**Kick-off: six-axis industrial robot arm, 10 kg**

Small machine shops ask us for a robot that loads lathes and mills, and moves parts between machine and pallet. Today a person lifts these parts all shift. We need a floor-standing six-axis arm that works behind a guard fence, with nobody in its reach. Plan for 300 a year.

**Work**
- Payload 10 kg, with its centre of gravity up to 100 mm in front of the tool face and 80 mm off its axis.
- Reach 1.49 m from the base's turning axis to the wrist centre (1.5 m class).
- Least travel: base 300°, shoulder 210°, elbow 150°, forearm roll 320°, wrist bend 210°, tool 600°.
- Least top speed, in the same order: 120, 120, 200, 240, 300 and 480°/s.
- Repeatability ±0.1 mm.
- Every joint holds its load when power fails, and has its zero restored on site without measuring instruments.
- Overrunning the base, shoulder or elbow must end at a mechanical stop.

**Fits**
- Floor: existing plinths, 400 × 400 mm on top, with four M16 anchors on 276 × 258 mm.
- Tools: ISO 9409-1-40-4-M6.
- Supply: 220 V, 3 kW, from a separate control cabinet. The cables must unplug at the robot's base.

**Limits**
- Mass at most 170 kg, so that a small shop hoist can set it in place.
- Indoors, 5 to 40 °C, with dust and metal chips in the air.

Processes, suppliers and layout are open. Show me the torque that each joint needs against what its drive gives, and tell me plainly where the design is weak.

---

**What 10 kg does to each joint**

The load's centre lies 112 + 100 mm ahead of the wrist centre and 80 mm aside, so its lever is √(212² + 80²) = 227 mm. I take 112 mm from wrist centre to tool face, which the last drive needs. The reach is 170 mm from axis 1 to axis 2, 650 mm of upper arm, and √(650² + 150²) = 667 mm from elbow to wrist: 1,487 mm.

With the arm straight out, the load alone puts 10 × 9.81 × 1.54 = 151 N m on axis 2. The links add about 294 N m, by estimated masses of 19, 17, 7 and 3 kg from shoulder to hand. The steady need against the drive's rating is then:

- Axis 2: 445 N m against 580.
- Axis 3: 88 from the load and about 62 from the links, 150 N m against 167.
- Axis 4: 23 N m against 35.
- Axis 5: 22 from the load and about 1 from the hand, 23 N m against 25.
- Axis 6: 10 × 9.81 × 0.08 = 8 N m against 11.

Axis 1 lifts nothing; its torque only accelerates. It gets the same drive as axis 2, so there is one large motor and one large reducer to stock.

**One arm beside the shoulder**

An upper arm with two legs would be stiffer, but motor 2 reaches 119 mm to the near side of the middle. A second leg would have to pass outside it, and the shoulder, 299 mm wide as it is, would grow by the leg's thickness. A single arm on the far side relies on the reducer's own bearings, rated at 2,000 N m. The elbow brings the forearm back to the middle plane, 131 mm from the arm's centre. The twist in the arm is then 37 kg × 9.81 × 0.131 = 48 N m, and about 70 N m with the load turned aside.

Motor 3 could stay at the shoulder and work the elbow by a parallel rod. With 150° of travel the rod would come within 15° of both dead points. At the elbow the 3.1 kg motor costs axis 2 only 20 N m, so it goes there.

**Motor 1 turns with the robot**

In the pedestal, motor 1 would need no moving leads. But its 130 mm flange passes neither the 122 mm window in front nor the 118 mm hole in the foot, so the connector box would have to come out before the motor could be changed. So it stands shaft down on the turntable, where it can be reached.

Axes 1 and 2 have 1.5 kW motors and 121:1 cycloidal reducers: 6 × 121 × 0.8 = 581 N m. Axis 3 has 750 W and 105:1. Its motor could give 200 N m, but the reducer's 167 N m is the limit.

**Iron below, aluminium above**

Pedestal and base plate are grey iron, and the turntable, which takes the blows of the shoulder's stops, is ductile iron. From the upper arm outward the castings are A356. Iron is 2.7 times as dense, and every kilogram there loads axis 2.

At 300 a year all of these are sand castings; dies would serve too few pieces. They get 1° of draft and 3 mm of stock where they are milled. The upper arm is a closed shell with 8 mm walls, 146 mm wide at its waist. Even axis 2's full peak of 1,200 N m would stress it there to only about 13 MPa, so stiffness and sound casting set the wall.

**A hollow way through the forearm**

Axis 4 lies 150 mm above axis 3. That leaves 23 mm between motor 3 and motor 4, which lies above it. A 200 W motor drives a hollow 50:1 strain wave unit through a 56:35 belt, 80:1 in all. The drive shaft has a 23 mm bore, in which a 20 mm sleeve stands still and carries the wrist's four leads. They are gripped at the sleeve's rear end and in the fork's neck. Half a turn each way spreads over about 0.5 m.

The forearm tube is 92 mm outside and 78 mm inside. At 258 N m, the moment limit of reducer 4's bearing, it sees 258,000 / 36,900 = 7 MPa.

**A wrist with its motors on board**

Motors in the elbow could drive the wrist through nested shafts and bevel gears, which would fill the forearm and add backlash. Motors 5 and 6 weigh 1.9 kg together and cost axis 3 about 11 N m. I accept that.

Motor 5 lies across the root of the fork and drives a flat 50:1 unit by a 44:28 belt. A bearing on a pivot in the other cheek steadies the tilt body but leaves it free along the axis, so reducer 5 alone locates it. Motor 6 sits inside the tilt body, in line with its 50:1 unit.

**Stops and zeros**

On axis 1 a dog meets a 20 mm pin with a polyurethane sleeve at ±170.8°. Peak torque presses with 1,200 / 0.112 = 10.7 kN, 45 mm above the pin's root: about 610 MPa, which tempered 42CrMo4 bears. In a crash at full speed the pin bends, and is replaced. Axes 2 and 3 run on to polyurethane buffers 2° past their range.

Gauge pins find the zeros: 6 mm for axes 1, 2, 3 and 5, and 4 mm for axis 4. On axis 6 a gauge spans from a hole in the end plate to the flange's pin hole.

**Leads from plinth to hand**

Two latched connectors sit on a sheet-steel box in the pedestal, one for power and one for encoders. Corrugated conduits pass axes 1, 2 and 3 in free loops outside the castings. This keeps the large reducers solid, but the first loop stands about 0.75 m out from the middle. Two lithium cells in the box keep the encoders' count of turns.

**Assembly and service**

The box goes into the pedestal. Reducer 1 and motor 1 go into the turntable, which is set on the base plate and screwed down from below through the hole in the foot. Drive 2 and the upper arm follow. Elbow and wrist are built on the bench, then bolted on and joined by the tube. Belt, shaft and motor 4 come out at the elbow's rear with the forearm in place. Both belts are tensioned by sliding the motor 2 mm either way.

**Check against the brief**

- Payload: met when held still, at full stretch. Axis 5 has the least margin, 23 of 25 N m. In motion, full peak torque on axis 3 would tilt reducer 4's bearing with an estimated 283 N m against 258, so the controller must limit the arm's acceleration. When the power fails it can't: brake 3 alone brings up to 4 × 105 = 420 N m, above the drive's peak of 410, so reducer 4 needs a stronger bearing, or motor 3 a weaker brake.
- Reach: met to the centimetre; 1,487 mm is 1.49 m.
- Travel: met by the joints, at 340, 240, 175, 360, 240 and 720°. In folded poses the controller must keep the links apart: with axis 2 far forward the wrist can reach the pedestal, and on a raised mount the upper arm can reach the conduit's clip. Whether the conduits follow to the ends is still to be worked out.
- Speed: met, at 138, 138, 223, 270, 337 and 540°/s; every motor stays below its top speed.
- Repeatability: to be tested.
- Holding without power: met. All six motors have brakes; the closest is axis 6, 0.35 × 50 = 17.5 N m against 8.
- Zeros on site: met, with gauge pins.
- Stops: on all three joints, but only axis 1's is shown to bear peak torque. Axis 2's presses the arm's 8 mm wall at that torque with 1,200 / 0.096 = 12.5 kN, which must be checked before release, as must axis 3's; a full-speed crash is to be tested.
- Plinth and anchors: met; the foot is 356 × 324 mm, its four 18 mm holes at 276 × 258.
- Tool face: met in size, with four M6 on a 40 mm circle, a 25 mm recess and a 6 mm pin hole. The recess's H7 must still go into the model.
- Supply: 220 V met. The motors' ratings add up to 4.25 kW, so 3 kW holds only while they do not all work at full power; the controller must see to that, to be tested on a real cycle.
- Unplugging at the base: met, by two connectors.
- Mass: met, about 150 kg.
- Dust, chips and temperature: to be tested. Covers and lids have gaskets, but motors 1 and 2 stand in the open. The heat of motors 3 to 6, closed in at 40 °C, isn't worked out yet.
- 300 a year: the processes suit it; not costed.

design.py (build123d, millimetres) builds the pieces and their assembly, and ends with product, the parts list, where each made piece names the folder of its shop programs. Its other words: bodies: what moves as one, the first standing still; joins: how the copies of a body hold; joints: a tree, each at 0 in the pose drawn; couples: gears, screws, belts and cables; cables: drawn only; order: each copy with the way it comes from, and how far; show: about six seconds of the product at work; stands: false if it is held, hung or bolted down; mounted: what a wall, door or bench holds; in_place: wound, tied or threaded where it sits; yearly: how many are made in a year; spec: the ratings, loads, sizes and flows of such a product; drives: what moves each axis; tools: tool points with their payload; unit: two parts of one bought reducer or screw; tolerances: datums, sizes and fits that matter, by piece. Part 1 of 4:

FILE: design.py
"""Six-axis industrial robot: 10 kg payload, 1.49 m reach to the wrist centre."""
import math
from functools import cache
from typing import NamedTuple

from build123d import *


DRAFT = 1  # degrees, on all faces that leave green sand
STOCK = 3  # machining allowance of the castings
LEAD = 0.5  # lead-in chamfer of seats and spigots
BREAK, CAST_R = 0.5, 1.5  # edges that a hand meets: the chamfer of cut ones, and the round of cast ones
PLAY = 0.04  # comes off every spigot
TIGHT, TIGHT_IN_IRON, SLIP = -0.02, -0.01, 0.02  # of the reamed holes that hold a dowel, and that it locates
CLOCK = 0.2  # of the drilled holes that a dowel only clocks
SHAFT_PRESS, BORE_PRESS = 0.01, 0.02  # of the bearing rings that turn against their load: on steel, and in aluminium
GASKET_SHEET, GASKET = 1.2, 1  # as cut, and squeezed by the covers' screws
FOAM_SHEET, FOAM = 2, 1.4  # the same for the gaskets of the panel and the lids
PITCH = {3: 0.5, 4: 0.7, 5: 0.8, 6: 1, 8: 1.25, 10: 1.5, 12: 1.75}
CORE_DRILL = {3: 2.5, 4: 3.3, 5: 4.2, 6: 5, 8: 6.8, 10: 8.5, 12: 10.2}
CLEARANCE = {3: 3.4, 4: 4.5, 5: 5.5, 6: 6.6, 8: 9, 10: 11}
COUNTERBORE = {3: 6.5, 4: 8, 5: 10, 6: 11, 8: 15, 10: 18}
CAP_HEAD = {3: (5.5, 2.5), 4: (7, 3), 5: (8.5, 4), 6: (10, 5), 8: (13, 6), 10: (16, 8)}  # ISO 4762: head and key
CLINCH = {4: (5.4, 7.9), 5: (6.4, 8.7)}  # shank and body of the self-clinching nuts


def top(z, x=0, y=0):
    return Plane((x, y, z), (1, 0, 0), (0, 0, 1))


def under(z, x=0, y=0):
    return Plane((x, y, z), (1, 0, 0), (0, 0, -1))


def near(y, x=0, z=0):
    return Plane((x, y, z), (1, 0, 0), (0, -1, 0))


def far(y, x=0, z=0):
    return Plane((x, y, z), (1, 0, 0), (0, 1, 0))


def rear(x, y=0, z=0):
    return Plane((x, y, z), (0, 1, 0), (1, 0, 0))


def front(x, y=0, z=0):
    return Plane((x, y, z), (0, -1, 0), (-1, 0, 0))


def polar(r, angle):
    return r * math.cos(math.radians(angle)), r * math.sin(math.radians(angle))


def ring(d, count, start=0):
    return [polar(d / 2, start + 360 * k / count) for k in range(count)]


def corners(width, height, x=0, y=0):
    return [(x + i * width / 2, y + j * height / 2) for i, j in ((1, 1), (-1, 1), (-1, -1), (1, -1))]


class Holes(NamedTuple):
    """Like holes in one face, whose plane looks out of the metal."""
    face: Plane
    spots: list
    d: float
    depth: float  # of the full diameter, or of the thread
    kind: str = "drilled"  # or tapped, reamed, bottomed (reamed down to its floor)
    sink: tuple = ()  # counterbore: diameter, depth
    pitch: float = 0
    through: bool = False
    mouth: float = 0  # diameter of the countersink

    @property
    def core(self):
        return CORE_DRILL[self.d] if self.pitch == PITCH.get(self.d) else self.d - self.pitch

    @property
    def drilled(self):
        return self.depth + {"drilled": 0, "bottomed": 0, "reamed": 1, "tapped": 3 * self.pitch}[self.kind] * (not self.through)


def tapped(face, spots, m, depth, through=False, pitch=0, sink=()):
    return Holes(face, spots, m, depth, "tapped", sink, pitch or PITCH[m], through)


def clear(face, spots, m, depth, sunk=0):
    return Holes(face, spots, CLEARANCE[m], depth, sink=(COUNTERBORE[m], sunk) if sunk else (), through=True)


def reamed(face, spots, d, depth, through=False):
    return Holes(face, spots, d, depth, "reamed", through=through)


def deburred(holes):
    """Holes that stay open to the hand are countersunk."""
    return holes._replace(mouth=holes.d + 2 * BREAK)


def pin_holes(face, pins, d, depth):
    """Of two dowels, the first locates and the second clocks."""
    return reamed(face, pins[:1], d + SLIP, depth, True), Holes(face, pins[1:], d + CLOCK, depth, through=True)


class Seat(NamedTuple):
    """A round H7 recess with a lead-in, centred on its face's origin."""
    face: Plane
    d: float
    depth: float


class Servo(NamedTuple):
    frame: float
    flange: float
    pilot: float
    pilot_h: float
    pcd: float
    screw: int
    shaft: float
    shaft_l: float
    key: int
    key_l: float
    stator_end: float
    brake_end: float
    length: float
    rotor: float
    cap: float

    @property
    def spots(self):
        return ring(self.pcd, 4, 45)

    @property
    def sockets(self):
        """For power and brake, and for the encoder."""
        return rear(self.frame / 2, 0, 8 - self.stator_end), rear(self.cap / 2 + 1, 0, -self.brake_end - 6)


class Cycloid(NamedTuple):
    od: float
    flange: float
    pcd: float
    screw: int
    body: float
    pilot_h: float
    case_end: float
    length: float
    carrier: float
    out_pcd: float
    out_screw: int
    gear: float

    @property
    def spots(self):
        return ring(self.pcd, 16, 11.25)

    @property
    def out_spots(self):
        return ring(self.out_pcd, 8, 22.5)

    @property
    def pin(self):
        return [(self.out_pcd / 2, 0)]


class StrainWave(NamedTuple):
    od: float
    flange: float
    pcd: float
    screw: int
    body: float
    depth: float
    out_z: float
    length: float
    bore: float
    shaft: float
    out_d: float
    out_pcd: float
    out_count: int
    in_d: float
    in_pcd: float

    @property
    def spots(self):
        return ring(self.pcd, 12, 15)

    @property
    def out_spots(self):
        return ring(self.out_pcd, self.out_count)

    @property
    def in_spots(self):
        return ring(self.in_pcd, 6)

    @property
    def in_z(self):
        return self.out_z + 1 - self.length


class Drive(NamedTuple):
    """A toothed belt drive, HTD 3M."""
    small: int
    large: int
    teeth: int
    width: float

    @property
    def pulley_w(self):
        return self.width + 1.3 + 2 * PULLEY_FLANGE

    @property
    def centres(self):
        free = (self.teeth - (self.small + self.large) / 2) * BELT_PITCH
        return (free + math.sqrt(free ** 2 - 2 * ((self.large - self.small) * BELT_PITCH / math.pi) ** 2)) / 4


class Entry(NamedTuple):
    """A flanged elbow that holds the end of a corrugated conduit."""
    conduit: float
    pad: tuple
    hole: float
    spots: list
    rise: float
    reach: float
    angle: float  # of its mouth, from the flange's normal

    @property
    def knee(self):
        return top(self.rise).rotated((-self.angle, 0, 0))


class Buffer(NamedTuple):
    """A polyurethane stop on a stud."""
    d: float
    height: float
    stud: int
    stud_l: float


def arm_flank():
    """The radius of the upper arm's hollow flanks, which touch both hubs, and how far along it their waist lies."""
    low, high = 1e3, 2e4
    for _ in range(50):
        radius = (low + high) / 2
        z2, z3 = (math.sqrt((radius + hub) ** 2 - (radius + WAIST) ** 2) for hub in (HUB_2_R, HUB_3_R))
        low, high = (low, radius) if z2 + z3 > UPPER_ARM else (radius, high)
    return radius, z2


def stop_seat(arm, along, side, buffer):
    """The cast face under a buffer that a flank meets squarely, so far along the upper arm; arm is where that then stands."""
    radius, waist = arm_flank()
    across, taper = polar(1, math.degrees(math.asin((waist - along) / radius)))
    normal = Vector(side * across, 0, taper)
    touch = Vector(side * (WAIST + radius * (1 - across)), STOP_Y, along)
    return Plane(arm * Plane(touch + normal * buffer.height, (-side * taper, 0, across), Vector(0, polar(1, DRAFT)[1], 0) - normal).location)


# Bought drives, by their outsides. Motors 3 to 6 and reducers 3 to 5 lie under covers
MOTOR_130 = Servo(130, 12, 110, 6, 145, 8, 22, 55, 6, 40, 92, 124, 152, 70, 76)
MOTOR_80 = Servo(80, 8, 70, 3, 90, 6, 19, 35, 6, 25, 85, 122, 145, 40, 68)
MOTOR_60 = Servo(60, 7, 50, 3, 70, 5, 14, 30, 5, 20, 52, 80, 100, 28, 50)
MOTOR_40 = Servo(40, 5, 30, 2.5, 46, 4, 8, 25, 2, 10, 50, 78, 97, 19, 36)
BIG = Cycloid(186, 23, 170, 8, 155, 7, 58, 63, 132, 102, 10, 36)
SMALL = Cycloid(145, 18, 133, 6, 120, 6, 52, 57, 104, 78, 8, 30)
WAVE_4 = StrainWave(115, 9, 102, 4, 90, 27.5, 21, 55.5, 29, 35, 76, 57, 12, 42, 35.5)
WAVE_5 = StrainWave(90, 8, 82, 3, 74, 8.5, 19, 35, 21, 26, 62, 46, 8, 34, 27.5)
WAVE_RACE = (4, 5)  # height and width of the ball bearing that holds the input shaft in its housing; it is drawn as a collar
WAVE_6_OD, WAVE_6_FLANGE, WAVE_6_PCD, WAVE_6_NOSE, WAVE_6_PILOT, WAVE_6_OUT, WAVE_6_L, WAVE_6_GEAR = 70, 11, 62, 52, 38, 46, 34, 29
BELT_PITCH, PULLEY_FLANGE, PULLEY_HUB = 3, 1.2, 7.5
BELT_4, BELT_5 = Drive(35, 56, 85, 15), Drive(28, 44, 135, 9)
TERMINAL_X, TERMINAL_Z, PLUG_X, PLUG_Z = 93, 56, 154, -5  # terminal box and plug of motors 1 and 2
PLUG_H, PLUG_MOUTH, PLUG_DEPTH = 8, 11, 5  # plugs of the small motors: they latch, and their hoods clamp the leads
PLUG_NOSES = [[(5, 3.5), (-5, 3.5), (-5, -1.5), (-3, -3.5), (5, -3.5)], [(6, 1), (4.5, 2.5), (-6, 2.5), (-6, -2.5), (6, -2.5)]]  # power and encoder: neither enters the other's socket
END_SCREW = {MOTOR_130: (6, 45, 84), MOTOR_80: (5, 40, 64), MOTOR_40: (3, 10, 28)}  # its size and length, and the end of the input gear
MOTOR_RING, CARRIER_RING, END_RING, FLANGE_RING = {MOTOR_130: 116, MOTOR_80: 73}, 56, 33, 17  # bores of the O-rings
RING_CORD, RING_ROOM, RING_GROOVE = 2, 1.5, 2.7  # their cord, what it is squeezed to, and the width of its groove
PULLEY_HUB_D, PULLEY_5_WEB = 26, (3.5, 7)
BEARING_4, BEARING_5, BEARING_W = (30, 42), (50, 65), 7
SPIGOT = 3  # how far a reducer's output enters its link
BUFFER_2, BUFFER_3, STOP_Y = Buffer(50, 30, 10, 28), Buffer(40, 30, 8, 23), 131  # stops of axes 2 and 3, in the middle of the upper arm's flanks
ENTRY_23 = Entry(28.5, (58, 42), 34, corners(47, 30), 26, 45, 45)  # for conduit NW 23, past axes 2 and 3
ENTRY_29 = Entry(34.5, (67, 53), 40, corners(54, 40), 30, 50, 90)  # for conduit NW 29, past axis 1
ENTRY_FLANGE = 5
LID, LID_T, LID_SCREWS = (110, 70), 3, corners(100, 60)  # over the encoders' cells, and on the harness box
TIE_PEG, TIE_GRIP, TIE_FOOT, TIE_STRAP, LEAD_TIE, WRIST_TIE = (5, 7), 0.08, 4, (4.6, 1.2), (15, 8.2), (8.2, 4.2)  # push-mount cable ties and their loops
LEADS = {"power 1": 8, "power 2": 8, "power 3": 6, "power 4": 5, "power 5": 5, "power 6": 4,  # their diameters
         "encoder 1": 6, "encoder 2": 6, "encoder 3": 5, "encoder 4": 4, "encoder 5": 4, "encoder 6": 4, "earth": 4}
WRIST_LEADS = ["encoder 5", "encoder 6", "power 5", "power 6"]
IN_GLAND = {"power 1": (6, 0), "power 2": (-6, 0), "encoder 1": (0, 5), "encoder 2": (0, -5)}
INSERT_D, INSERT_L, INSERT_COLLAR, INSERT_SPOTS = 17, 12, (20, 2), [(3, 3), (3, -3), (-3, 3), (-3, -3)]  # slit rubber plugs that grip the wrist's four leads

SHOULDER_X, SHOULDER_Z = -170, 510
UPPER_ARM, ELBOW_OFFSET, FOREARM, TOOL_Z = 650, 150, 650, 112
HUB_2_R, HUB_3_R, WAIST = 100, 78, 73  # of the upper arm
LEAN, DIP, TILT = 30, 13.8, 42.5
RANGE_1, RANGE_2, RANGE_3 = (-170, 170), (-155, 85), (-85, 90)  # from zero: upper arm upright, forearm level, flange ahead
OVERRUN = 2  # degrees from the ends of the range to the buffers of axes 2 and 3
ZERO_PIN, WRIST_ZERO_PIN = 6, 4  # at each axis's zero, a gauge pin finds a pair of holes or notches in line
ZERO_1, ZERO_2, ZERO_3, ZERO_4, ZERO_6 = (-30, 120), (108, -45), 82, 15, 38.5  # axis 1: x and y; 2: radius and angle; 3 and 6: radius; 4: angle

# Pedestal
FOOT_L, FOOT_W, FOOT_X, FOOT_TOP, FOOT_R, FOOT_HOLE = 356, 324, 30, 23, 32, 118
SOLE_L, SOLE_W, SOLE_H = 78, 66, 3
DECK, DECK_R, DECK_LOW, PEDESTAL_H = 270, 26, 268, 287
WALL_FRONT, WALL_Y, PEDESTAL_WALL, WINDOW, ROOT_R = -100, 110, 20, 122, 7.5
SCOOP = [(92, 239, 12), (-50, 203, 53), (112, 41, 14)]  # corners of the side walls' rear edge, with their radii
DECK_SEAT = Seat(top(PEDESTAL_H), 160, PEDESTAL_H - DECK_LOW)
DECK_BOLTS, DECK_PIN = corners(220, 220), [(94, 118)]
ANCHOR_HOLES = deburred(Holes(under(0), corners(276, 258, FOOT_X), 18, FOOT_TOP, through=True))  # for M16 anchors
TOOLING_HOLES = deburred(clear(top(FOOT_TOP), ring(134, 3, 90) + [(185, 15), (185, -15)], 6, FOOT_TOP - SOLE_H))
STOP_X, STOP_D, STOP_L, STOP_TOP = 113, 20, 90, 75  # stop pin of axis 1, on the rear pad, through base plate and deck; it bends in a crash at full speed
STOP_PRESS, BUFFER_D, BUFFER_L = 0.04, 26, 50  # H7/s6
HARNESS_T, HARNESS_SCREWS = 8, [(118, 60), (118, 90)]  # plate under the deck that holds the conduit of axis 1 away from it
CLIP_SPOT, CLIP_EYE, CLIP_D, CLIP_W, CLIP_LEGS = (153, 220), 26, 40, 17, 2  # the P-clip on it
HARNESS_OUTLINE = [(102, 45, 6), (134, 45, 6), (134, 206, 4), (168, 206, 4), (168, 236, 6), (102, 236, 12)]
HARNESS_HOLES = tapped(top(HARNESS_T, *CLIP_SPOT), [(-CLIP_EYE, 0)], 6, HARNESS_T, True)
DECK_HOLES = [tapped(DECK_SEAT.face, DECK_BOLTS, 10, DECK_SEAT.depth, True), reamed(DECK_SEAT.face, DECK_PIN, 6 + TIGHT_IN_IRON, 8),
              Holes(DECK_SEAT.face, [(STOP_X, 0)], STOP_D + 0.25, DECK_SEAT.depth, through=True), tapped(DECK_SEAT.face, HARNESS_SCREWS, 8, DECK_SEAT.depth, True)]

# Connector box: x from its front wall, z from its middle
BOX_X, BOX_L, BOX_W, BOX_H, SHEET, BEND_R, LIP, PANEL_T = 81, 120, 130, 140, 1.5, 1.5, 17, 4
BOX_GAP = 0.5  # between the sides and the roof or floor; these seams and the reliefs are welded shut and dressed, and the beads not drawn
END_LIP = 12  # strips welded to roof and floor between the lips complete the land of the panel's gasket
BOX_FEET = corners(70, 80, 60)
BOX_ENTRY, EARTH_STUD = (72, 20), (54, -38)  # x and z on the far wall
PANEL_SCREWS, SOCKET_Y, SOCKET_CUT, SOCKET_SCREWS = corners(111, 120), 29, (35, 62), corners(32, 83)  # size 10B connectors
BOARD_W, BOARD_H, BOARD_T, BOARD_Y, BOARD_POST = 62, 104, 1.6, 26, 25
HATCH, HATCH_Z, LID_Z = (46, 66), -15, -9  # the cells face the front wall, and are changed through the pedestal's window
BOARD_SCREWS, BOARD_PLUG, CELL_X, CELL_Y = corners(BOARD_W - 9, BOARD_H - 9), (0, 44), 11, 10
CELL_PEGS = [(side * CELL_X + x, CELL_Y - y) for side in (1, -1) for x, y in ((6, 2.75), (-6, 49.23))]  # of the AA holders, Keystone 2460
PANEL_HOLES = tapped(top(PANEL_T), [(x + side * SOCKET_Y, y) for side in (1, -1) for x, y in SOCKET_SCREWS], 4, PANEL_T, True)
BOX_WALL = far(BOX_W / 2, *BOX_ENTRY)
BOX_LID = Plane((0, BOARD_Y, LID_Z), (0, 0, 1), (-1, 0, 0))
BOX_CUTS = [(under(-BOX_H / 2), BOX_FEET, CLINCH[5][0]), (BOX_WALL, ENTRY_29.spots, CLINCH[5][0]), (BOX_WALL, [(0, 0)], ENTRY_29.hole), (far(BOX_W / 2, *EARTH_STUD), [(0, 0)], 5),
            (rear(BOX_L), PANEL_SCREWS, CLINCH[4][0]), (front(0, BOARD_Y), BOARD_SCREWS, 4.2), (BOX_LID, LID_SCREWS, CLINCH[4][0]),
            (rear(BOX_L, BOARD_Y - 2), BOARD_SCREWS[::3], 10)]  # the last are notches for the driver of the board's screws
BOX_HOLES = clear(under(SOLE_H, BOX_X), BOX_FEET, 5, FOOT_TOP - SOLE_H, 6)

# Base plate: z from the pedestal's top
PLATE_LOW, PLATE_TOP, PLATE_PAD, RIB_W, RIB_TOP, BOSS_D, BOSS_TOP, PLATE_POCKET = 11, 22, 55, 34, 25, 176, 30, 128
PLATE_SPIGOT, PLATE_SPIGOT_D, PAD_D, PAD_TOP = 4, DECK_SEAT.d - 0.25, 26, 23.5
STOP_BOSS = (42, 2)  # under the rear pad: diameter, and height over the deck
PLATE_SEAT = Seat(top(BOSS_TOP), BIG.carrier, SPIGOT)
PLATE_FLOOR = top(BOSS_TOP - SPIGOT)
OUT_GRIP = 18  # metal under the screws that hold a link to its reducer
PLATE_ROOF = under(BOSS_TOP - SPIGOT - OUT_GRIP)
PLATE_HOLES = [clear(top(RIB_TOP), DECK_BOLTS, 10, RIB_TOP), reamed(PLATE_FLOOR, BIG.pin, 6 + TIGHT_IN_IRON, 8),
               reamed(top(PAD_TOP), [(STOP_X, 0)], STOP_D, PAD_TOP - STOP_BOSS[1], True), reamed(top(PLATE_TOP), [ZERO_1], ZERO_PIN, PLATE_TOP - PLATE_LOW, True)]
PLATE_HOLES_BELOW = [clear(PLATE_ROOF, BIG.out_spots, 10, OUT_GRIP), tapped(PLATE_ROOF, [(0, 0)], 10, OUT_GRIP, True, 1),
                     Holes(under(0), [(x, -y) for x, y in DECK_PIN], 6 + CLOCK, 9)]

# Turntable: z from its underside
TABLE_Z = PEDESTAL_H + PLATE_FLOOR.origin.Z + BIG.length
AXIS_2_Z = SHOULDER_Z - TABLE_Z
MOTOR_1_Z, MOTOR_PAD, FLOOR_T, FLOOR_NOSE = 59, 134, 10, (-166, 36)
MOTOR_2_Y, CHEEK_Y, SEAT_2_Y, CHEEK_FAR = 33, 43, 70, 92
SIDE_PAD_Y, SIDE_PAD_Z, SIDE_PAD = -94, 30, (70, 29)
LEDGE_X, LEDGE_W, LEDGE_Z = 116, 36, 11
DOG_X, DOG_L, DOG_W, DOG_H, DOG_FINGER, DOG_SHOULDER, DOG_PAD = -107, 20, 32, 27, 10, 13, 14
DOG_SCREWS, BRACKET_SCREWS = [(0, 9.5), (0, -9.5)], [(107, 7), (107, -7)]
CHEEK_HEEL, CHEEK_KNEE = (14, 44), (-45, 153)
SEAT_1, SEAT_2 = Seat(under(0), BIG.body, BIG.pilot_h + 1), Seat(far(SEAT_2_Y, SHOULDER_X, AXIS_2_Z), BIG.body, BIG.pilot_h + 1)
MOTOR_1_SEAT, MOTOR_2_SEAT = Seat(top(MOTOR_1_Z), MOTOR_130.pilot, 21), Seat(near(MOTOR_2_Y, SHOULDER_X, AXIS_2_Z), MOTOR_130.pilot, 21)
SHELF_X, SHELF_Y, SHELF_Z, SHELF_PAD, SHELF_NOSE = 47, 158, (3, 31), (-12, 172), (104, 24)  # behind the cheek; it carries the stops of axis 2 and the harness box
STOP_ROOM = 5  # round the stop pin's sleeve and over its top, where the shelf's cast nose passes
STOPS_2 = [stop_seat(Pos(SHOULDER_X, 0, AXIS_2_Z) * Rot(0, end + side * OVERRUN, 0), along, side, BUFFER_2) for end, along, side in zip(RANGE_2, (105, 180), (-1, 1))]
JUNCTION = far(SHELF_PAD[1], SHELF_PAD[0] + LID[0] / 2, 35)  # the harness box: z from its back, y downward
JUNCTION_H, JUNCTION_WALL, JUNCTION_FLOOR, JUNCTION_R, JUNCTION_SCREWS = 68, 10, 12, 9, [(-34, 17), (-8, 17)]
JUNCTION_ENTRIES = [far(LID[1] / 2, 12, 40).rotated((0, 180, 0)), front(-LID[0] / 2, 0, 40)]
GLAND, GLAND_D, GLAND_THREAD, GLAND_H, GLAND_FLATS = under(0, 27, 5), 32, 9, 35, 36
JUNCTION_HOLES = {
    "open": [tapped(top(JUNCTION_H), LID_SCREWS, 4, 8), clear(top(JUNCTION_FLOOR), JUNCTION_SCREWS, 8, JUNCTION_FLOOR), tapped(top(JUNCTION_FLOOR, -30, -12), [(0, 0)], 5, JUNCTION_FLOOR, True)],
    "back": tapped(GLAND, [(0, 0)], GLAND_D, JUNCTION_FLOOR, True, 1.5),
    "entries": [tapped(JUNCTION_ENTRIES[0], ENTRY_29.spots, 5, JUNCTION_WALL + 3, True), tapped(JUNCTION_ENTRIES[1], ENTRY_23.spots, 5, JUNCTION_WALL - 1)]}
CHEEK_BACK = Vector(CHEEK_KNEE[0] - CHEEK_HEEL[0], 0, CHEEK_KNEE[1] - CHEEK_HEEL[1])
CHEEK_TIES = [Plane(Vector(CHEEK_HEEL[0], 80, CHEEK_HEEL[1]) + CHEEK_BACK * share, (0, 1, 0), (CHEEK_BACK.Z, 0, -CHEEK_BACK.X)) for share in (0.35, 0.8)]  # for the leads of motor 2
TABLE_HOLES = {
    "under": [tapped(SEAT_1.face, BIG.spots, 8, 14), clear(under(0, DOG_X), DOG_SCREWS, 8, DOG_PAD), deburred(reamed(under(SHELF_Z[0], *ZERO_1), [(0, 0)], ZERO_PIN, SHELF_Z[1] - SHELF_Z[0], True))],
    "top": [tapped(MOTOR_1_SEAT.face, MOTOR_130.spots, 8, 15), tapped(top(LEDGE_Z), BRACKET_SCREWS, 5, LEDGE_Z, True)],
    "far": [tapped(SEAT_2.face, BIG.spots, 8, 14), tapped(JUNCTION, JUNCTION_SCREWS, 8, 15)],
    "near": [tapped(MOTOR_2_SEAT.face, MOTOR_130.spots, 8, 15), tapped(near(SIDE_PAD_Y, 0, SIDE_PAD_Z), corners(52, 15) + [(0, 0)], 5, 8)],
    "jig": [*[tapped(seat, [(0, 0)], BUFFER_2.stud, BUFFER_2.stud_l + 6, True) for seat in STOPS_2], *[Holes(face, [(0, 0)], TIE_PEG[0], TIE_PEG[1] + 1) for face in CHEEK_TIES],
            deburred(Holes(far(CHEEK_FAR, SHOULDER_X, AXIS_2_Z), [polar(ZERO_2[0], -ZERO_2[1])], ZERO_PIN, 12, "bottomed"))]}
DOG_HOLES = tapped(top(0), DOG_SCREWS, 8, DOG_SHOULDER, True)
BRACKET_T, BRACKET_W = 3, 28
BRACKET = [(98, LEDGE_Z), (122, LEDGE_Z), (122, 33), (181, 33), (202, 10)]  # its underside, in x and z

# Upper arm: z along it from axis 2
ARM_NEAR, ARM_FAR, ARM_HUB_FAR, ARM_BEVEL, ARM_WALL = 97, 165, 180, 18.5, 8
WELL_2, WELL_3, WELL_DRAFT, HUB_BEVEL = 164, 120, 2, 8  # screw wells on the far side
LUG_X, LUG_Z, LUG_W, LUG_Y = -113, 6, 43, (100, 158)
ARM_SEAT_2 = Seat(near(SEAT_2_Y + BIG.length - SPIGOT), BIG.carrier, SPIGOT)
ARM_SEAT_3 = Seat(near(ARM_NEAR, 0, UPPER_ARM), SMALL.carrier, SPIGOT)
WELL_2_FLOOR, WELL_3_FLOOR = far(SEAT_2_Y + BIG.length + OUT_GRIP), far(ARM_NEAR + SPIGOT + OUT_GRIP, 0, UPPER_ARM)
WELLS = [(WELL_2_FLOOR, WELL_2), (WELL_3_FLOOR, WELL_3)]
WELL_MOUTHS = [(far(ARM_HUB_FAR, 0, floor.origin.Z), d + 2 * (ARM_HUB_FAR - floor.origin.Y - STOCK) * math.tan(math.radians(WELL_DRAFT))) for floor, d in WELLS]
WELL_RUN_OUT = 1  # the screw seats are this much smaller than the wells, and end in their fillets without an edge
PORT_BOSS = 26  # round the grease ports
ARM_ENTRIES = [far(ARM_FAR + 3, 18, z) for z in (210, 460)]
ZERO_LUG_Y, ZERO_LUG_W = (99, 125), 13  # on both hubs
ZERO_LUGS = [(0, *ZERO_2), (UPPER_ARM, ZERO_3, 90)]  # the hub's z, and the hole's radius and angle
ARM_EARTH = far(ARM_NEAR + 15, ARM_ENTRIES[0].origin.X - 6, ARM_ENTRIES[0].origin.Z)  # boss inside, under the lower entry
ARM_HOLES = {
    "near": [reamed(s.face.offset(-SPIGOT), r.pin, 6 + TIGHT, 8) for s, r in ((ARM_SEAT_2, BIG), (ARM_SEAT_3, SMALL))],
    "zero": [deburred(reamed(near(ZERO_LUG_Y[0], 0, z), [polar(r, angle)], ZERO_PIN, ZERO_LUG_Y[1] - ZERO_LUG_Y[0], True)) for z, r, angle in ZERO_LUGS],
    "earth": [tapped(ARM_EARTH, [(0, 0)], 5, 8)],
    "far": [clear(WELL_2_FLOOR, BIG.out_spots, 10, OUT_GRIP), clear(WELL_3_FLOOR, SMALL.out_spots, 8, OUT_GRIP),
            *[tapped(f, ENTRY_23.spots, 5, ARM_WALL + 3, True) for f in ARM_ENTRIES]],
    "ports": [tapped(f.offset(STOCK), [(0, 0)], 10, OUT_GRIP + STOCK + SPIGOT, True, 1) for f in (WELL_2_FLOOR, WELL_3_FLOOR)]}

# Elbow housing: x along axis 4, from the point above axis 3
ELBOW_W, ELBOW_WALL, ELBOW_REAR, ELBOW_TOP, ELBOW_LOW = 138, 6, 87, (66, 71), (-55, -60)
ELBOW_R, RING_R, RING_FRONT, RING_END = (20, 10), 67, -153, -126
BARREL_R, BARREL_FAR, WEB_NEAR, WEB_FRONT, WEB_BEVEL = 82, 94, -55, -111, 18
COVER_Y, COVER_RIM_T, MOTOR_3_Y, MOTOR_3_ROOM, PARTITION_Y = -57, 9, 12, 132, 20
LUGS, LUG_ROOTS, LUG_SIZE, PAD_Z, PAD_W = [(-77, 80), (47, 85)], (66.5, 69.5), (15, 68), 71, 39
SEAT_3 = Seat(far(ARM_NEAR + SPIGOT - SMALL.length, 0, -ELBOW_OFFSET), SMALL.body, SMALL.pilot_h + 1)
MOTOR_3_SEAT = Seat(near(MOTOR_3_Y, 0, -ELBOW_OFFSET), MOTOR_80.pilot, 21.5)
BARREL_FACE, BARREL_MOUTH = far(BARREL_FAR, 0, -ELBOW_OFFSET), SMALL.od + 4
COVER_FACE, COVER_SCREWS = near(COVER_Y, 0, -ELBOW_OFFSET), ring(146, 4)
MOUTH_4, SEAT_4 = Seat(front(RING_FRONT), 118, 29), Seat(front(-124), WAVE_4.body, 18)
CARRIER_X, LEDGES, LEDGE_T, LEDGES_Z, MOTOR_4_Y = 42, (120, 56), 16, -12, -12  # two ledges carry the drive of axis 4
BRIDGE_SCREWS, BRIDGE_PINS, CARRIER_SCREWS = ([(51, z), (-51, z)] for z in (5, -8, -26))
DRAIN_3, DRAIN_D, DRAIN_L = rear(BARREL_R + 0.5, 31.5, -ELBOW_OFFSET), 9, 32  # grease outlet of reducer 3, at the back of the barrel
MOTOR_4_Z = -math.sqrt(BELT_4.centres ** 2 - MOTOR_4_Y ** 2)
REAR_SCREWS = [(54, 55), (-54, 55), (-57, -48), (57, -48)]
ELBOW_ENTRY = far(76, -20, 32)
STOPS_3 = [stop_seat(Pos(0, 0, -ELBOW_OFFSET) * Rot(0, -end - side * OVERRUN, 0) * Pos(0, 0, -UPPER_ARM), UPPER_ARM - along, side, BUFFER_3) for end, along, side in zip(RANGE_3, (110, 68), (-1, 1))]
BUTTRESS_W, BUTTRESS_Y, BUTTRESS_TIP, BUTTRESS_ROOTS = 48, 153, 22, (15, 42)  # one behind each stop of axis 3
BRACE_X, BRACE_W, BRACE_Y = 62, 34, BARREL_FAR - 3  # stands on the far wall, and ties the rear buttress to the barrel
BUTTRESS_BACKS = [Vector(0, BUTTRESS_Y - ELBOW_W / 2, seat.origin.Z + BUTTRESS_TIP - root) for seat, root in zip(STOPS_3, BUTTRESS_ROOTS)]
EYES = [Plane(Vector(round(seat.origin.X), ELBOW_W / 2, root) + back * 0.35, (1, 0, 0), (0, -back.Z, back.Y)) for seat, root, back in zip(STOPS_3, BUTTRESS_ROOTS, BUTTRESS_BACKS)]  # for lifting eyes DIN 580 M12
ELBOW_HOLES = {
    "far": [tapped(SEAT_3.face, SMALL.spots, 6, 14), tapped(ELBOW_ENTRY, ENTRY_23.spots, 5, 9), deburred(reamed(far(BARREL_FAR, 0, ZERO_3 - ELBOW_OFFSET), [(0, 0)], ZERO_PIN, 10))],
    "near": [tapped(MOTOR_3_SEAT.face, MOTOR_80.spots, 6, 14), tapped(COVER_FACE, COVER_SCREWS, 5, COVER_RIM_T + 1, True)],
    "stops": [tapped(seat, [(0, 0)], BUFFER_3.stud, BUFFER_3.stud_l + 2) for seat in STOPS_3],
    "eyes": [deburred(tapped(face, [(0, 0)], 12, 24)) for face in EYES],
    "drain": [Holes(DRAIN_3, [(0, 0)], DRAIN_D, DRAIN_L), tapped(DRAIN_3, [(0, 0)], 10, 11, pitch=1)],
    "zero": [reamed(Plane((RING_FRONT + 5, *polar(RING_R, ZERO_4)), (1, 0, 0), (0, *polar(1, ZERO_4))), [(0, 0)], WRIST_ZERO_PIN, RING_R - MOUTH_4.d / 2, True)],
    "front": [tapped(SEAT_4.face, WAVE_4.spots, 4, 8)],
    "rear": [tapped(rear(ELBOW_REAR), REAR_SCREWS, 5, 11), tapped(rear(CARRIER_X), BRIDGE_SCREWS + CARRIER_SCREWS, 6, LEDGE_T, True), reamed(rear(CARRIER_X), BRIDGE_PINS, 6 + TIGHT, 9)],
    "top": [*[deburred(tapped(top(z, x), [(0, 27), (0, -27)], 6, 10)) for x, z in LUGS], tapped(top(ELBOW_TOP[0] + 2, -47), [(0, 25), (0, -25)], 4, 9, True)]}

# Covers of the elbow: z outward from their rims
COVER_R, COVER_H, COVER_BEVEL, COVER_WALL, COVER_SEAT_Z, NOTCH_W = 80, 85, 13, 4.5, 54, 12
COVER_RIM_R = COVER_R + 1  # of the housing, under the cover
REAR_T, DOME_R, DOME_TOP_R, DOME_H = 7, 58, 46, 36
COVER_HOLES = clear(top(COVER_SEAT_Z), COVER_SCREWS, 5, COVER_SEAT_Z)
REAR_HOLES = clear(top(REAR_T), REAR_SCREWS, 5, REAR_T, 2)

# Forearm
HUB_FACE, HUB_T, HUB_LIP, HUB_D, HUB_BOSS, HUB_RECESS = -156, 13, 2.5, 117, 30, 2
TUBE_D, TUBE_BORE, TUBE_FLANGE, NECK_D, TUBE_FLANGE_T, TUBE_SPIGOT = 92, 78, 122, 118, 7, 88
TUBE_COLLAR, TUBE_PLAY = (94, 3), 0.15
TUBE_SCREWS, TUBE_PIN = ring(107, 12), [polar(53.5, 105)]
NECK_END = 222
TUBE_L = FOREARM - NECK_END + HUB_FACE
SLEEVE_D, SLEEVE_WALL, SLEEVE_END, SLEEVE_SEAT, SLEEVE_JOURNAL, SLEEVE_PLAY = 20, 1.5, 90, 19.9, 16, 0.2  # it stands still in the hollow shaft of axis 4
SLEEVE_L = SLEEVE_END - HUB_FACE + 2
BUSH_D, BUSH_L, BUSH_FLANGE, BUSH_PRESS = 23, 10, (30, 1.5), 0.02  # carries the sleeve's front end in the hub
SHAFT_BORE, SHAFT_BODY, SHAFT_FLANGE, SHAFT_FLANGE_T, SHAFT_NOSE, SHAFT_END = 23, 32, 48, 5, (26, 5), 77
COUPLING_T, COUPLING_COLLAR, COUPLING_FLOAT, COUPLING_PINS = 9, 4, 1.5, ring(39, 2, 90)  # two dowels drive it, so that the shaft can tilt and slide
INPUT_4_X = SEAT_4.face.origin.X - WAVE_4.in_z
PULLEY_4_END = CARRIER_X + MOTOR_60.shaft_l
KEY_4, CLIP_GROOVE, CLIP_T, CLIP_GAP = (4, 16), (28.6, 1.6), 1.5, 0.2  # DIN 6885 and DIN 471
BRIDGE_T, BRIDGE_R, BRIDGE_EARS = 10, 26.5, (116, 26, 5, 0, -1)
BRIDGE_SEAT = Seat(under(0), BEARING_4[1], BEARING_W)
BRIDGE_HOLES = [clear(BRIDGE_SEAT.face, [(y, -z) for y, z in BRIDGE_SCREWS], 6, BRIDGE_T), *pin_holes(BRIDGE_SEAT.face, [(y, -z) for y, z in BRIDGE_PINS], 6, BRIDGE_T),
                tapped(BRIDGE_SEAT.face, ring(48.5, 2), 3, BRIDGE_T, True)]
BRIDGE_TIE = Holes(far(BRIDGE_EARS[1] / 2 + BRIDGE_EARS[4], 38, BRIDGE_T / 2), [(0, 0)], TIE_PEG[0], TIE_PEG[1] + 1)
COUPLER_D, COUPLER_L, COUPLER_PITCH = 12, 56, 12.2  # the wrist's leads part here, so that belt, shaft and motor 4 come out at the rear
STIRRUP_W, STIRRUP_H, STIRRUP_LEG = 30, 28, 35  # bracket of the sleeve, over the pulley
STIRRUP = [(-BRIDGE_EARS[0] / 2, 0), (-STIRRUP_LEG, 0), (-STIRRUP_LEG, STIRRUP_H), (STIRRUP_LEG, STIRRUP_H), (STIRRUP_LEG, 0), (BRIDGE_EARS[0] / 2, 0)]
CARRIER_T, BELT_SLIDE = 5, 2  # both belts are tensioned by sliding the motor this far either way
CARRIER_OUTLINE = [(58, -17, 4), (36, -17, 5), (14, -24), (-14, -24), (-36, -17, 5), (-58, -17, 4), (-58, -35, 6), (-43, -35, 3), (-43, -88, 5), (19, -88, 5), (19, -52, 10), (40, -35, 10), (58, -35, 6)]
CARRIER_HOLES = tapped(top(CARRIER_T, MOTOR_4_Y, MOTOR_4_Z), MOTOR_60.spots, MOTOR_60.screw, CARRIER_T, True)
SHAFT_X = INPUT_4_X + COUPLING_T + COUPLING_FLOAT  # the front of its flange
SHAFT_L, SHAFT_SHOULDER, SHAFT_CLIP, SHAFT_KEY_Z = (x - SHAFT_X for x in (SHAFT_END, CARRIER_X, PULLEY_4_END + CLIP_GAP, PULLEY_4_END - BELT_4.pulley_w / 2))
SHAFT_SLOTS = (4 + PLAY, 6, [(0, side * (COUPLING_PINS[0][1] + 2.5)) for side in (1, -1)], 90)
COUPLING_HOLES = [clear(top(COUPLING_T), WAVE_4.in_spots, 3, COUPLING_T, 3.5), reamed(top(COUPLING_T), COUPLING_PINS, 4 + TIGHT_IN_IRON, 6)]
HUB_HOLES = [tapped(top(0), TUBE_SCREWS, 5, HUB_T, True), clear(top(-SPIGOT - 1), WAVE_4.out_spots, 4, HUB_T - SPIGOT - 1 - HUB_RECESS), reamed(top(0), TUBE_PIN, 4 + TIGHT, 7)]
HUB_ZERO = Holes(Plane((*polar(HUB_D / 2, 180 - ZERO_4), HUB_FACE - RING_FRONT - 5), (0, 0, 1), polar(1, 180 - ZERO_4)), [(0, 0)], WRIST_ZERO_PIN, 6, "bottomed")
TUBE_HOLES = [h for f in (under(0).rotated((0, 0, 180)), top(TUBE_L))
              for h in (clear(f, TUBE_SCREWS, 5, TUBE_FLANGE_T), reamed(f, [(-x, y) for x, y in TUBE_PIN], 4 + SLIP, TUBE_FLANGE_T, True))]

# Wrist fork: x from axis 5 toward the elbow
CHEEK_R, CHEEK_HALF, FORK_END, FORK_WALL, SLOT_HALF, SLOT_END, FORK_FLOOR = 55, 47.5, 202, 5.5, 38.5, 109, 45
SEAM_NEAR, SEAM_FAR, KINK_X, KINK, SLANT_L = -76, 62, 134, 15, 70.5
WRIST_RIM, WRIST_BULGE, BULGE_END, WRIST_WALL = 6, 16, 200, 4
SLANT = Plane((KINK_X, 0, 0), (polar(1, KINK)[0], 0, -polar(1, KINK)[1]), (polar(1, KINK)[1], 0, polar(1, KINK)[0]))
SEAMS = [near(SEAM_NEAR), far(SEAM_FAR)]
SLANTS = [Plane(seam.location * SLANT.location) for seam in SEAMS]
WRIST_SCREWS, SLANT_SCREWS = [(-49.5, 0), (89, 41), (89, -41)], [(59, 41), (59, -41)]
MOTOR_5_X, MOTOR_PLATE, MOTOR_PLATE_T, MOTOR_PLATE_SCREWS = BELT_5.centres, (62, 82), 5, corners(24, 73)
MOTOR_5_PAD = (54, MOTOR_PLATE[1] + 1)
SEAT_5 = Seat(near(-FORK_FLOOR), WAVE_5.body, FORK_FLOOR - SLOT_HALF)
PIVOT_SEAT = Seat(far(FORK_FLOOR), BEARING_5[1] + 1, FORK_FLOOR - SLOT_HALF)
NECK_SEAT, NECK_BORE = Seat(rear(NECK_END), TUBE_SPIGOT, SPIGOT + 1), 72
PIVOT_FLANGE, PIVOT_T, PIVOT_BORE, PIVOT_SCREWS = 86, 4, 42, ring(76, 4, 45)
PIVOT_L = 17  # reducer 5 alone locates the tilt body, and the inner ring floats on the journal
PIVOT_SHOULDER_D, PIVOT_SHOULDER = 53, PIVOT_SEAT.depth + 1  # it stands clear of the inner ring, and keeps the bearing in its seat
NECK_LUG, NECK_LUG_ANGLE, NECK_LUG_R = (26, 14), 67.5, 26  # in the neck; its insert ends the length over which axis 4 twists the leads
NECK_INSERT = rear(NECK_END - 6, *polar(NECK_LUG_R, NECK_LUG_ANGLE))
CHEEK_TIE = far(FORK_FLOOR + 5, 72, 14)  # on a boss in the far cheek, for the leads of motor 6
ZERO_5 = (CHEEK_R + 1, 12)  # half-round notches under the far cheek and the drum: their radius from the axis, and the drum's depth
RIM_HOLES = [tapped(seam.offset(-GASKET), WRIST_SCREWS, 3, 8) for seam in SEAMS]
SLANT_HOLES = [tapped(slant.offset(-GASKET), SLANT_SCREWS, 3, 8) for slant in SLANTS]
FORK_HOLES = {
    "near": [tapped(SEAT_5.face, WAVE_5.spots, 3, SEAT_5.depth, True), tapped(near(-FORK_FLOOR, MOTOR_5_X), MOTOR_PLATE_SCREWS, 4, 8), RIM_HOLES[0]],
    "far": [tapped(PIVOT_SEAT.face, PIVOT_SCREWS, 4, PIVOT_SEAT.depth, True), Holes(CHEEK_TIE, [(0, 0)], TIE_PEG[0], TIE_PEG[1] + 1), RIM_HOLES[1]],
    "rear": [tapped(NECK_SEAT.face, TUBE_SCREWS, 5, 10), reamed(NECK_SEAT.face, TUBE_PIN, 4 + TIGHT, 7), Holes(NECK_INSERT, [(0, 0)], INSERT_D, INSERT_L, through=True)]}
PIVOT_HOLES = clear(top(PIVOT_T), PIVOT_SCREWS, 4, PIVOT_T)
MOTOR_PLATE_HOLES = tapped(top(MOTOR_PLATE_T), MOTOR_60.spots, MOTOR_60.screw, MOTOR_PLATE_T, True)
WRIST_HOLES = [clear(top(WRIST_RIM), WRIST_SCREWS, 3, WRIST_RIM, 3), clear(SLANT.offset(WRIST_RIM), SLANT_SCREWS, 3, WRIST_RIM, 3)]

# Tilt body and tool flange: z along axis 6 from the wrist centre
DRUM_HALF, TILT_L, TILT_W, TILT_BACK, TILT_FACE, TILT_ROOM = 36.5, 85, 69, -60, 57, (60, 52)
END_PLATE, END_PLATE_T, END_CORNER, END_SCREWS, END_PINS = (85, 72), 11, 2.5, corners(72, 54), [(37.5, 12), (-37.5, -12)]
OUTPUT_5_Y = -FORK_FLOOR - WAVE_5.flange + WAVE_5.out_z
TILT_SEAT = Seat(near(-DRUM_HALF), WAVE_5.out_d, DRUM_HALF + OUTPUT_5_Y)
BEARING_5_SEAT = Seat(far(DRUM_HALF), BEARING_5[1] - BORE_PRESS, BEARING_W)
TILT_GRIP = 9
TILT_PAD = far(OUTPUT_5_Y + TILT_GRIP)
TILT_HOLES = {"near": [clear(near(OUTPUT_5_Y), WAVE_5.out_spots, 4, TILT_GRIP)],
              "top": [tapped(top(TILT_FACE), END_SCREWS, 4, 11), reamed(top(TILT_FACE), END_PINS, 4 + TIGHT, 7)]}
END_SEAT = Seat(top(END_PLATE_T), WAVE_6_PILOT, SPIGOT + RING_ROOM)
END_HOLES = [clear(END_SEAT.face, END_SCREWS, 4, END_PLATE_T, 4.5), tapped(END_SEAT.face, ring(WAVE_6_PCD, 8, 22.5), 3, END_PLATE_T, True),
             tapped(END_SEAT.face, MOTOR_40.spots, 4, END_PLATE_T, True), *pin_holes(END_SEAT.face, END_PINS, 4, END_PLATE_T),
             reamed(END_SEAT.face, [(ZERO_6, 0)], WRIST_ZERO_PIN, 6)]  # a gauge spans from here to the flange's pin hole
FLANGE_D, FLANGE_T, FLANGE_NECK, FLANGE_RECESS, FLANGE_SPIGOT, FLANGE_SPIGOT_H = 50, 10, 3, 25, 22, 2  # ISO 9409-1-40-4-M6
FLANGE_SCREWS = [polar(18.5, a + b) for a in (90, 180, 270) for b in (-17, 17)]
WAVE_6_THREADS = tapped(top(WAVE_6_L), FLANGE_SCREWS, 4, 8)
FLANGE_HOLES = [tapped(top(0), ring(40, 4, 45), 6, FLANGE_T, True), reamed(top(0), [(20, 0)], 6, 6), clear(top(0), FLANGE_SCREWS, 4, FLANGE_T, 4.5)]


# Features that many pieces share

def drill(*patterns):
    down = dict(align=(Align.CENTER, Align.CENTER, Align.MAX), mode=Mode.SUBTRACT)
    for holes in patterns:
        with Locations([holes.face.offset(0.5).location * Pos(*spot) for spot in holes.spots]):
            Cylinder(holes.d / 2, holes.depth + 0.5 + 0.5 * holes.through, **down)
            if holes.sink:
                Cylinder(holes.sink[0] / 2, holes.sink[1] + 0.5, **down)
            if holes.mouth:
                Cone(0, holes.mouth / 2 + 0.5, holes.mouth / 2 + 0.5, **down)
            if holes.drilled > holes.depth:
                Cylinder((holes.core if holes.pitch else holes.d - 0.2) / 2, holes.drilled + 0.5, **down)


def turn(face, profile, mode=Mode.ADD, blend=()):
    """Revolves (radius, height) corners about a face's normal; blend pairs a corner's number with its radius."""
    with BuildSketch(Plane(face.origin, face.x_dir, -face.y_dir)) as half:
        Polygon(*profile, align=None)
        for k, radius in blend:
            fillet(half.vertices().sort_by_distance((*profile[k], 0))[0], radius)
    revolve(half.sketch, Axis(face.origin, face.z_dir), mode=mode)


def disc(face, d, low, high, mode=Mode.ADD, draft=0):
    """A round boss between two heights over a face; with draft it narrows from low to high."""
    turn(face, [(0, low), (d / 2, low), (d / 2 - abs(high - low) * math.tan(math.radians(draft)), high), (0, high)], mode)


def bore(*seats):
    for face, d, depth in seats:
        turn(face, [(0, -depth), (d / 2, -depth), (d / 2, -LEAD), (d / 2 + LEAD, 0), (0, 0)], Mode.SUBTRACT)


def countersink(face, d):
    """Breaks the edge of a round opening."""
    disc(face, d + 2 * BREAK, 0, -4 * BREAK, Mode.SUBTRACT, 45)


def prism(sketch, face, low, high, mode=Mode.ADD, draft=0):
    """Extrudes a sketch between two heights over a face; with draft it narrows from low to high."""
    rise = (0, 0, abs(high - low))
    bases = [flat if flat.normal_at().Z > 0 else -flat for flat in sketch.faces()]
    solids = [Solid.extrude_taper(flat, rise, draft) if draft else Solid.extrude(flat, rise) for flat in bases]
    add([face.offset(low).location * (solid if high > low else solid.mirror(Plane.XY)) for solid in solids], mode=mode)


def drafted(sketch, face, low, high, mode=Mode.ADD):
    """A body that is widest at the parting face, and has draft to both sides."""
    prism(sketch, face, 0, low, mode, DRAFT)
    prism(sketch, face, 0, high, mode, DRAFT)


def square_edges(part):
    """The edges at which a part's faces meet at over 55 degrees."""
    sides = {}
    for face in part.faces():
        for edge in face.edges():
            sides.setdefault(edge, []).append(face)
    return ShapeList(edge for edge, faces in sides.items() if len(faces) == 2 and Vector.get_angle(*[face.normal_at(edge @ 0.5) for face in faces]) > 55)


def flats(part, face):
    """A part's flat faces that lie in a plane and look the same way."""
    return [flat for flat in part.faces().filter_by(GeomType.PLANE) if abs(face.to_local_coords(flat.center()).Z) < 0.01 and flat.normal_at().dot(face.z_dir) > 0.999]


def rims(part, *faces):
    """The square edges round a part's flats in these planes."""
    around = {edge for face in faces for flat in flats(part, face) for edge in flat.outer_wire().edges()}
    return square_edges(part).filter_by(lambda edge: edge in around)


def outline(*points):
    """A sketch through corners (x, y), or (x, y, radius) where they are rounded."""
    with BuildSketch() as sketch:
        Polygon(*[p[:2] for p in points], align=None)
        for x, y, *radius in points:
            if radius and radius[0]:
                fillet(sketch.vertices().sort_by_distance((x, y, 0))[0], radius[0])
    return sketch.sketch


def block(width, height, radius=0, x=0, y=0):
    return outline(*[(*corner, radius) for corner in corners(width, height, x, y)])


def octagon(width, cut):
    return outline(*[(i * a, j * b) for i, j in ((1, 1), (-1, 1), (-1, -1), (1, -1)) for a, b in ((width / 2, width / 2 - cut), (width / 2 - cut, width / 2))[::i * j]])


def slots(width, travel, spots, angle=0):
    with BuildSketch() as sketch:
        with Locations(spots):
            SlotCenterToCenter(travel, width, rotation=angle)
    return sketch.sketch


def circles(d, spots):
    with BuildSketch() as sketch:
        with Locations(spots):
            Circle(d / 2)
    return sketch.sketch


def tangent(point, centre, r, side):
    """Where a line from point touches a circle, on its left (1) or right (-1) as seen from the centre."""
    dx, dy = point[0] - centre[0], point[1] - centre[1]
    x, y = polar(r, math.degrees(math.atan2(dy, dx) + side * math.acos(r / math.hypot(dx, dy))))
    return centre[0] + x, centre[1] + y


def strip(points, t, radius):
    """The section of bent sheet: points run along one face, and the metal lies to their left."""
    ways = [(Vector(b) - Vector(a)).normalized() for a, b in zip(points, points[1:])]
    one, other = [], []
    for point, a, b in zip(points, ways[:1] + ways, ways + ways[-1:]):
        side, left = a.cross(b).Z, Vector(-a.Y - b.Y, a.X + b.X) * (t / (1 + a.dot(b)))
        bent = abs(side) > 0.01
        one.append((*point, bent * (radius + t * (side > 0))))
        other.append((point[0] + left.X, point[1] + left.Y, bent * (radius + t * (side < 0))))
    return outline(*one, *other[::-1])

# Castings: the skin carries the machining stock, the room is what the cores leave, and the piece is cut from the two

@cache
def pedestal_casting():
    inner, post = WALL_Y - PEDESTAL_WALL, WALL_FRONT + PEDESTAL_WALL
    with BuildPart() as walls:
        for side in (1, -1):
            plan = [(WALL_FRONT, WINDOW / 2, 6), (WALL_FRONT, WALL_Y, 10), (DECK / 2, WALL_Y), (DECK / 2, inner), (post, inner, 8), (post, WINDOW / 2, 6)]
            prism(outline(*[(x, side * y, *r) for x, y, *r in plan]), Plane.XY, FOOT_TOP, DECK_LOW)
        prism(outline((SCOOP[0][0], PEDESTAL_H), *SCOOP, (SCOOP[-1][0], 0), (DECK, 0), (DECK, PEDESTAL_H)), near(0), -DECK, DECK, Mode.SUBTRACT)
        fillet(square_edges(walls.part).filter_by(lambda e: e.bounding_box().size.Z > 0.1), CAST_R)
    with BuildPart() as pedestal:
        prism(block(FOOT_L, FOOT_W, FOOT_R, FOOT_X), Plane.XY, FOOT_TOP, -STOCK, draft=DRAFT)
        prism(block(FOOT_L - 2 * SOLE_L, 2 * FOOT_W, 0, FOOT_X), Plane.XY, -STOCK, SOLE_H, Mode.SUBTRACT, 30)
        prism(block(2 * FOOT_L, FOOT_W - 2 * SOLE_W, 0, FOOT_X), Plane.XY, -STOCK, SOLE_H, Mode.SUBTRACT, 30)
        prism(block(DECK, DECK, DECK_R), Plane.XY, DECK_LOW, PEDESTAL_H + STOCK, draft=DRAFT)
        add(walls.part)
        roots = [e for e in pedestal.edges() if e.bounding_box().size.Z < 0.1 and abs(e.center().Y) < WALL_Y + 1 and WALL_FRONT - 1 < e.center().X < DECK / 2 - 10]
        fillet([e for e in roots if min(abs(e.center().Z - z) for z in (FOOT_TOP, DECK_LOW)) < 0.1], ROOT_R)
        disc(Plane.XY, FOOT_HOLE + 1, 0, FOOT_TOP, Mode.SUBTRACT, 2)
        disc(DECK_SEAT.face, DECK_SEAT.d - 2 * STOCK, STOCK, -DECK_SEAT.depth, Mode.SUBTRACT, 2)
        disc(top(DECK_LOW), DECK_SEAT.d + 2 * CAST_R, 0, 2 * STOCK, Mode.SUBTRACT, 45)  # bevels that outlast the boring and drilling
        for x, y in ANCHOR_HOLES.spots:
            disc(top(FOOT_TOP, x, y), ANCHOR_HOLES.d + 2 * CAST_R, 0, -STOCK, Mode.SUBTRACT, 45)
        fillet(square_edges(pedestal.part).filter_by_position(Axis.Z, SOLE_H - 0.1, DECK_LOW + 0.1).filter_by(lambda e: not e.is_interior), CAST_R)
    return pedestal.part


def make_pedestal():
    with BuildPart() as pedestal:
        add(pedestal_casting())
        split(bisect_by=Plane.XY)
        split(bisect_by=DECK_SEAT.face, keep=Keep.BOTTOM)
        chamfer(rims(pedestal.part, DECK_SEAT.face, under(0)), BREAK)
        bore(DECK_SEAT)
        drill(ANCHOR_HOLES, TOOLING_HOLES, BOX_HOLES, *DECK_HOLES)
    return pedestal.part


@cache
def base_plate_casting():
    deck = block(DECK, DECK, DECK_R)
    with BuildPart() as ribs:
        for angle in (45, -45):
            prism(block(2 * DECK, RIB_W), Plane.XY.rotated((0, 0, angle)), PLATE_TOP - 1, RIB_TOP + STOCK, draft=20)
        prism(deck, Plane.XY, PLATE_LOW, RIB_TOP + STOCK, Mode.INTERSECT, DRAFT)
    with BuildPart() as slab:
        prism(deck, Plane.XY, PLATE_LOW, PLATE_TOP, draft=DRAFT)
        fillet(rims(slab.part, top(PLATE_TOP)), CAST_R)
    with BuildPart() as plate:
        prism(deck, Plane.XY, PLATE_LOW, -STOCK, draft=DRAFT)
        for width, length in ((DECK - 2 * PLATE_PAD, 2 * DECK), (2 * DECK, DECK - 2 * PLATE_PAD)):
            prism(block(width + 4, length + 4), Plane.XY, -STOCK, PLATE_LOW, Mode.SUBTRACT, 10)
        add([slab.part, ribs.part])
        turn(Plane.XY, [(0, -PLATE_SPIGOT - STOCK), (DECK_SEAT.d / 2 + STOCK, -PLATE_SPIGOT - STOCK), (DECK_SEAT.d / 2 + 6, PLATE_LOW),
                        (BOSS_D / 2 + 2, PLATE_LOW), (BOSS_D / 2 + 2, PLATE_TOP), (BOSS_D / 2 - 3, BOSS_TOP + STOCK), (0, BOSS_TOP + STOCK)])
        disc(Plane.XY, PLATE_POCKET - 2 * STOCK, -PLATE_SPIGOT - STOCK, PLATE_ROOF.origin.Z - STOCK, Mode.SUBTRACT, 5)
        prism(circles(PAD_D + 1, ring(2 * STOP_X, 2)), Plane.XY, PLATE_TOP - 1, PAD_TOP, draft=10)
        prism(slots(STOP_BOSS[0], 30, [(STOP_X - 15, 0)]), Plane.XY, PLATE_LOW, STOP_BOSS[1], draft=5)
    return plate.part


def make_base_plate():
    spigot = PLATE_SPIGOT_D / 2
    with BuildPart() as plate:
        add(base_plate_casting())
        split(bisect_by=top(-PLATE_SPIGOT))
        split(bisect_by=PLATE_SEAT.face, keep=Keep.BOTTOM)
        turn(Plane.XY, [(spigot - LEAD, -PLATE_SPIGOT), (spigot, LEAD - PLATE_SPIGOT), (spigot, 0), (DECK, 0), (DECK, -PLATE_SPIGOT)], Mode.SUBTRACT)
        turn(top(RIB_TOP), [(BOSS_D / 2 + 2, 0), (DECK, 0), (DECK, STOCK + 1), (BOSS_D / 2 + 2, STOCK + 1)], Mode.SUBTRACT)
        chamfer(rims(plate.part, under(0)).filter_by(lambda e: e.center().length > DECK / 3), BREAK)  # the pads
        chamfer(rims(plate.part, top(RIB_TOP)).filter_by(lambda e: e.center().length > 0.6 * DECK), BREAK)  # the ribs' ends
        disc(PLATE_ROOF, PLATE_POCKET, 0, BOSS_TOP, Mode.SUBTRACT)
        bore(PLATE_SEAT)
        drill(*PLATE_HOLES, *PLATE_HOLES_BELOW)
    return plate.part


def turntable_shelf():
    def along(seat, x, depth=0):
        spot = seat.from_local_coords((x, 0, -depth))
        return spot.X, spot.Z

    (forward, back), (low, high), half = STOPS_2, SHELF_Z, BUFFER_2.d / 2 + 2
    path_r, path_h = STOP_X + BUFFER_D / 2 + STOP_ROOM, STOP_TOP + STOP_ROOM
    with BuildPart() as nose:
        prism(outline(along(forward, -60, -3), along(forward, half, -3), (*along(forward, half, SHELF_NOSE[1]), 8), (-50, low), (-50, high), (along(forward, -60)[0], high)), near(0), -SHELF_NOSE[0], -SHELF_Y)
        prism(block(150, high - low, 0, SHELF_PAD[0] - 72, (low + high) / 2), near(0), 2 - CHEEK_FAR, -SHELF_Y)
        for face in (forward, top(high)):
            split(bisect_by=face, keep=Keep.BOTTOM)
        turn(top(PEDESTAL_H - TABLE_Z), [(0, 0), (path_r, 0), (path_r, path_h), (0, path_h)], Mode.SUBTRACT, [(2, STOP_ROOM)])  # the stop pin's path
        fillet(square_edges(nose.part).filter_by(lambda e: e.center().Y > SHELF_NOSE[0] - 1 and not e.is_interior), CAST_R)
    with BuildPart() as tail:
        prism(block(SHELF_X - SHELF_PAD[0], 60, 3, (SHELF_X + SHELF_PAD[0]) / 2, low + 30), near(0), -60, -SHELF_PAD[1] - STOCK)
        split(bisect_by=back, keep=Keep.BOTTOM)
        fillet(rims(tail.part, back).filter_by(lambda e: e.bounding_box().size.Y > 50), CAST_R)
    return [nose.part, tail.part]


@cache
def turntable_skin():
    r, axis, nose = BIG.od / 2, (SHOULDER_X, AXIS_2_Z), (FLOOR_NOSE[0] + STOCK, -STOCK)
    chin, crest = tangent(nose, axis, r, -1), tangent(CHEEK_KNEE, axis, r, 1)
    with BuildSketch() as profile:
        with Locations(axis):
            Circle(r)
        add(outline(chin, nose, (CHEEK_HEEL[0], -STOCK), CHEEK_HEEL, (*CHEEK_KNEE, 60), crest))
    with BuildPart() as cheek:
        prism(profile.sketch, near(0), -CHEEK_Y, -CHEEK_FAR)
        fillet(cheek.faces().sort_by(Axis.Y)[0].edges().filter_by(lambda e: e.center().Z > AXIS_2_Z - 60 and e.center().X < -90), 4)
        fillet(rims(cheek.part, far(CHEEK_FAR)).filter_by(lambda e: e.center().Z > 0), CAST_R)
        disc(SEAT_2.face, BIG.od + 4, STOCK, 40, Mode.SUBTRACT)  # room for the reducer's flange
        prism(outline(axis, (axis[0] + 130, axis[1] + 66), (-40, 250), (-280, 250), (-280, -20), (-242, -20)), near(0), -SEAT_2_Y - STOCK, -110, Mode.SUBTRACT)
        prism(block(200, 137, 3, 31), Plane.XY, 48, 250, Mode.SUBTRACT)  # room for motor 1
        fillet(square_edges(cheek.part).filter_by(lambda e: e.center().Z > MOTOR_1_Z and e.center().X > -70), CAST_R)
    with BuildPart() as floor:
        prism(outline((*FLOOR_NOSE, 8), tangent(FLOOR_NOSE, (0, 0), r - 0.5, 1), (0, 60), (-150, 60), (FLOOR_NOSE[0], 46)), Plane.XY, -STOCK, FLOOR_T)
        chamfer(rims(floor.part, under(-STOCK)), STOCK + CAST_R)  # a bevel that outlasts the facing cut
        fillet(rims(floor.part, top(FLOOR_T)), CAST_R)
        prism(block(36, DOG_W + 4, 9, DOG_X + 9), Plane.XY, FLOOR_T - 2, DOG_PAD)
        fillet(rims(floor.part, top(DOG_PAD)), CAST_R)
    with BuildPart() as ledge:
        prism(block(60, LEDGE_W, 5, LEDGE_X - 30), Plane.XY, -STOCK, LEDGE_Z)
        fillet(rims(ledge.part, top(LEDGE_Z)), CAST_R)
        prism(block(18, LEDGE_W - 4, 3, LEDGE_X - 11), top(LEDGE_Z), 0, STOCK)  # the stock stands clear of the drum, so the cut leaves no step
    with BuildPart() as rib:
        prism(outline((chin[0] + 1, chin[1] + 1), (nose[0] + 0.5, nose[1] + 1), (nose[0] + 13, nose[1] + 1), (chin[0] + 13, chin[1] + 1)), near(0), -CHEEK_Y - 3, -FLOOR_NOSE[1] - 1, draft=5)
        fillet(rims(rib.part, near(FLOOR_NOSE[1] + 1)).filter_by(lambda e: e.length > 20), CAST_R)
    with BuildPart() as table:
        turn(Plane.XY, [(0, -STOCK), (r, -STOCK), (r, 14.5), (r - 7, 50), (0, 50)], blend=[(2, 40), (3, 7)])
        prism(octagon(MOTOR_PAD, 15), Plane.XY, 40, MOTOR_1_Z + STOCK)
        chamfer(rims(table.part, top(MOTOR_1_Z + STOCK)), STOCK + CAST_R)  # cast, as the cheek keeps a chamfer mill away
        prism(block(*SIDE_PAD, 5, 0, SIDE_PAD_Z), near(0), 60, -SIDE_PAD_Y + STOCK)
        add([floor.part, ledge.part, cheek.part, rib.part, *turntable_shelf()])
        prism(Pos(*axis) * octagon(MOTOR_PAD + 3, 15), near(0), -CHEEK_Y - 1, STOCK - MOTOR_2_Y, draft=5)
    return table.part
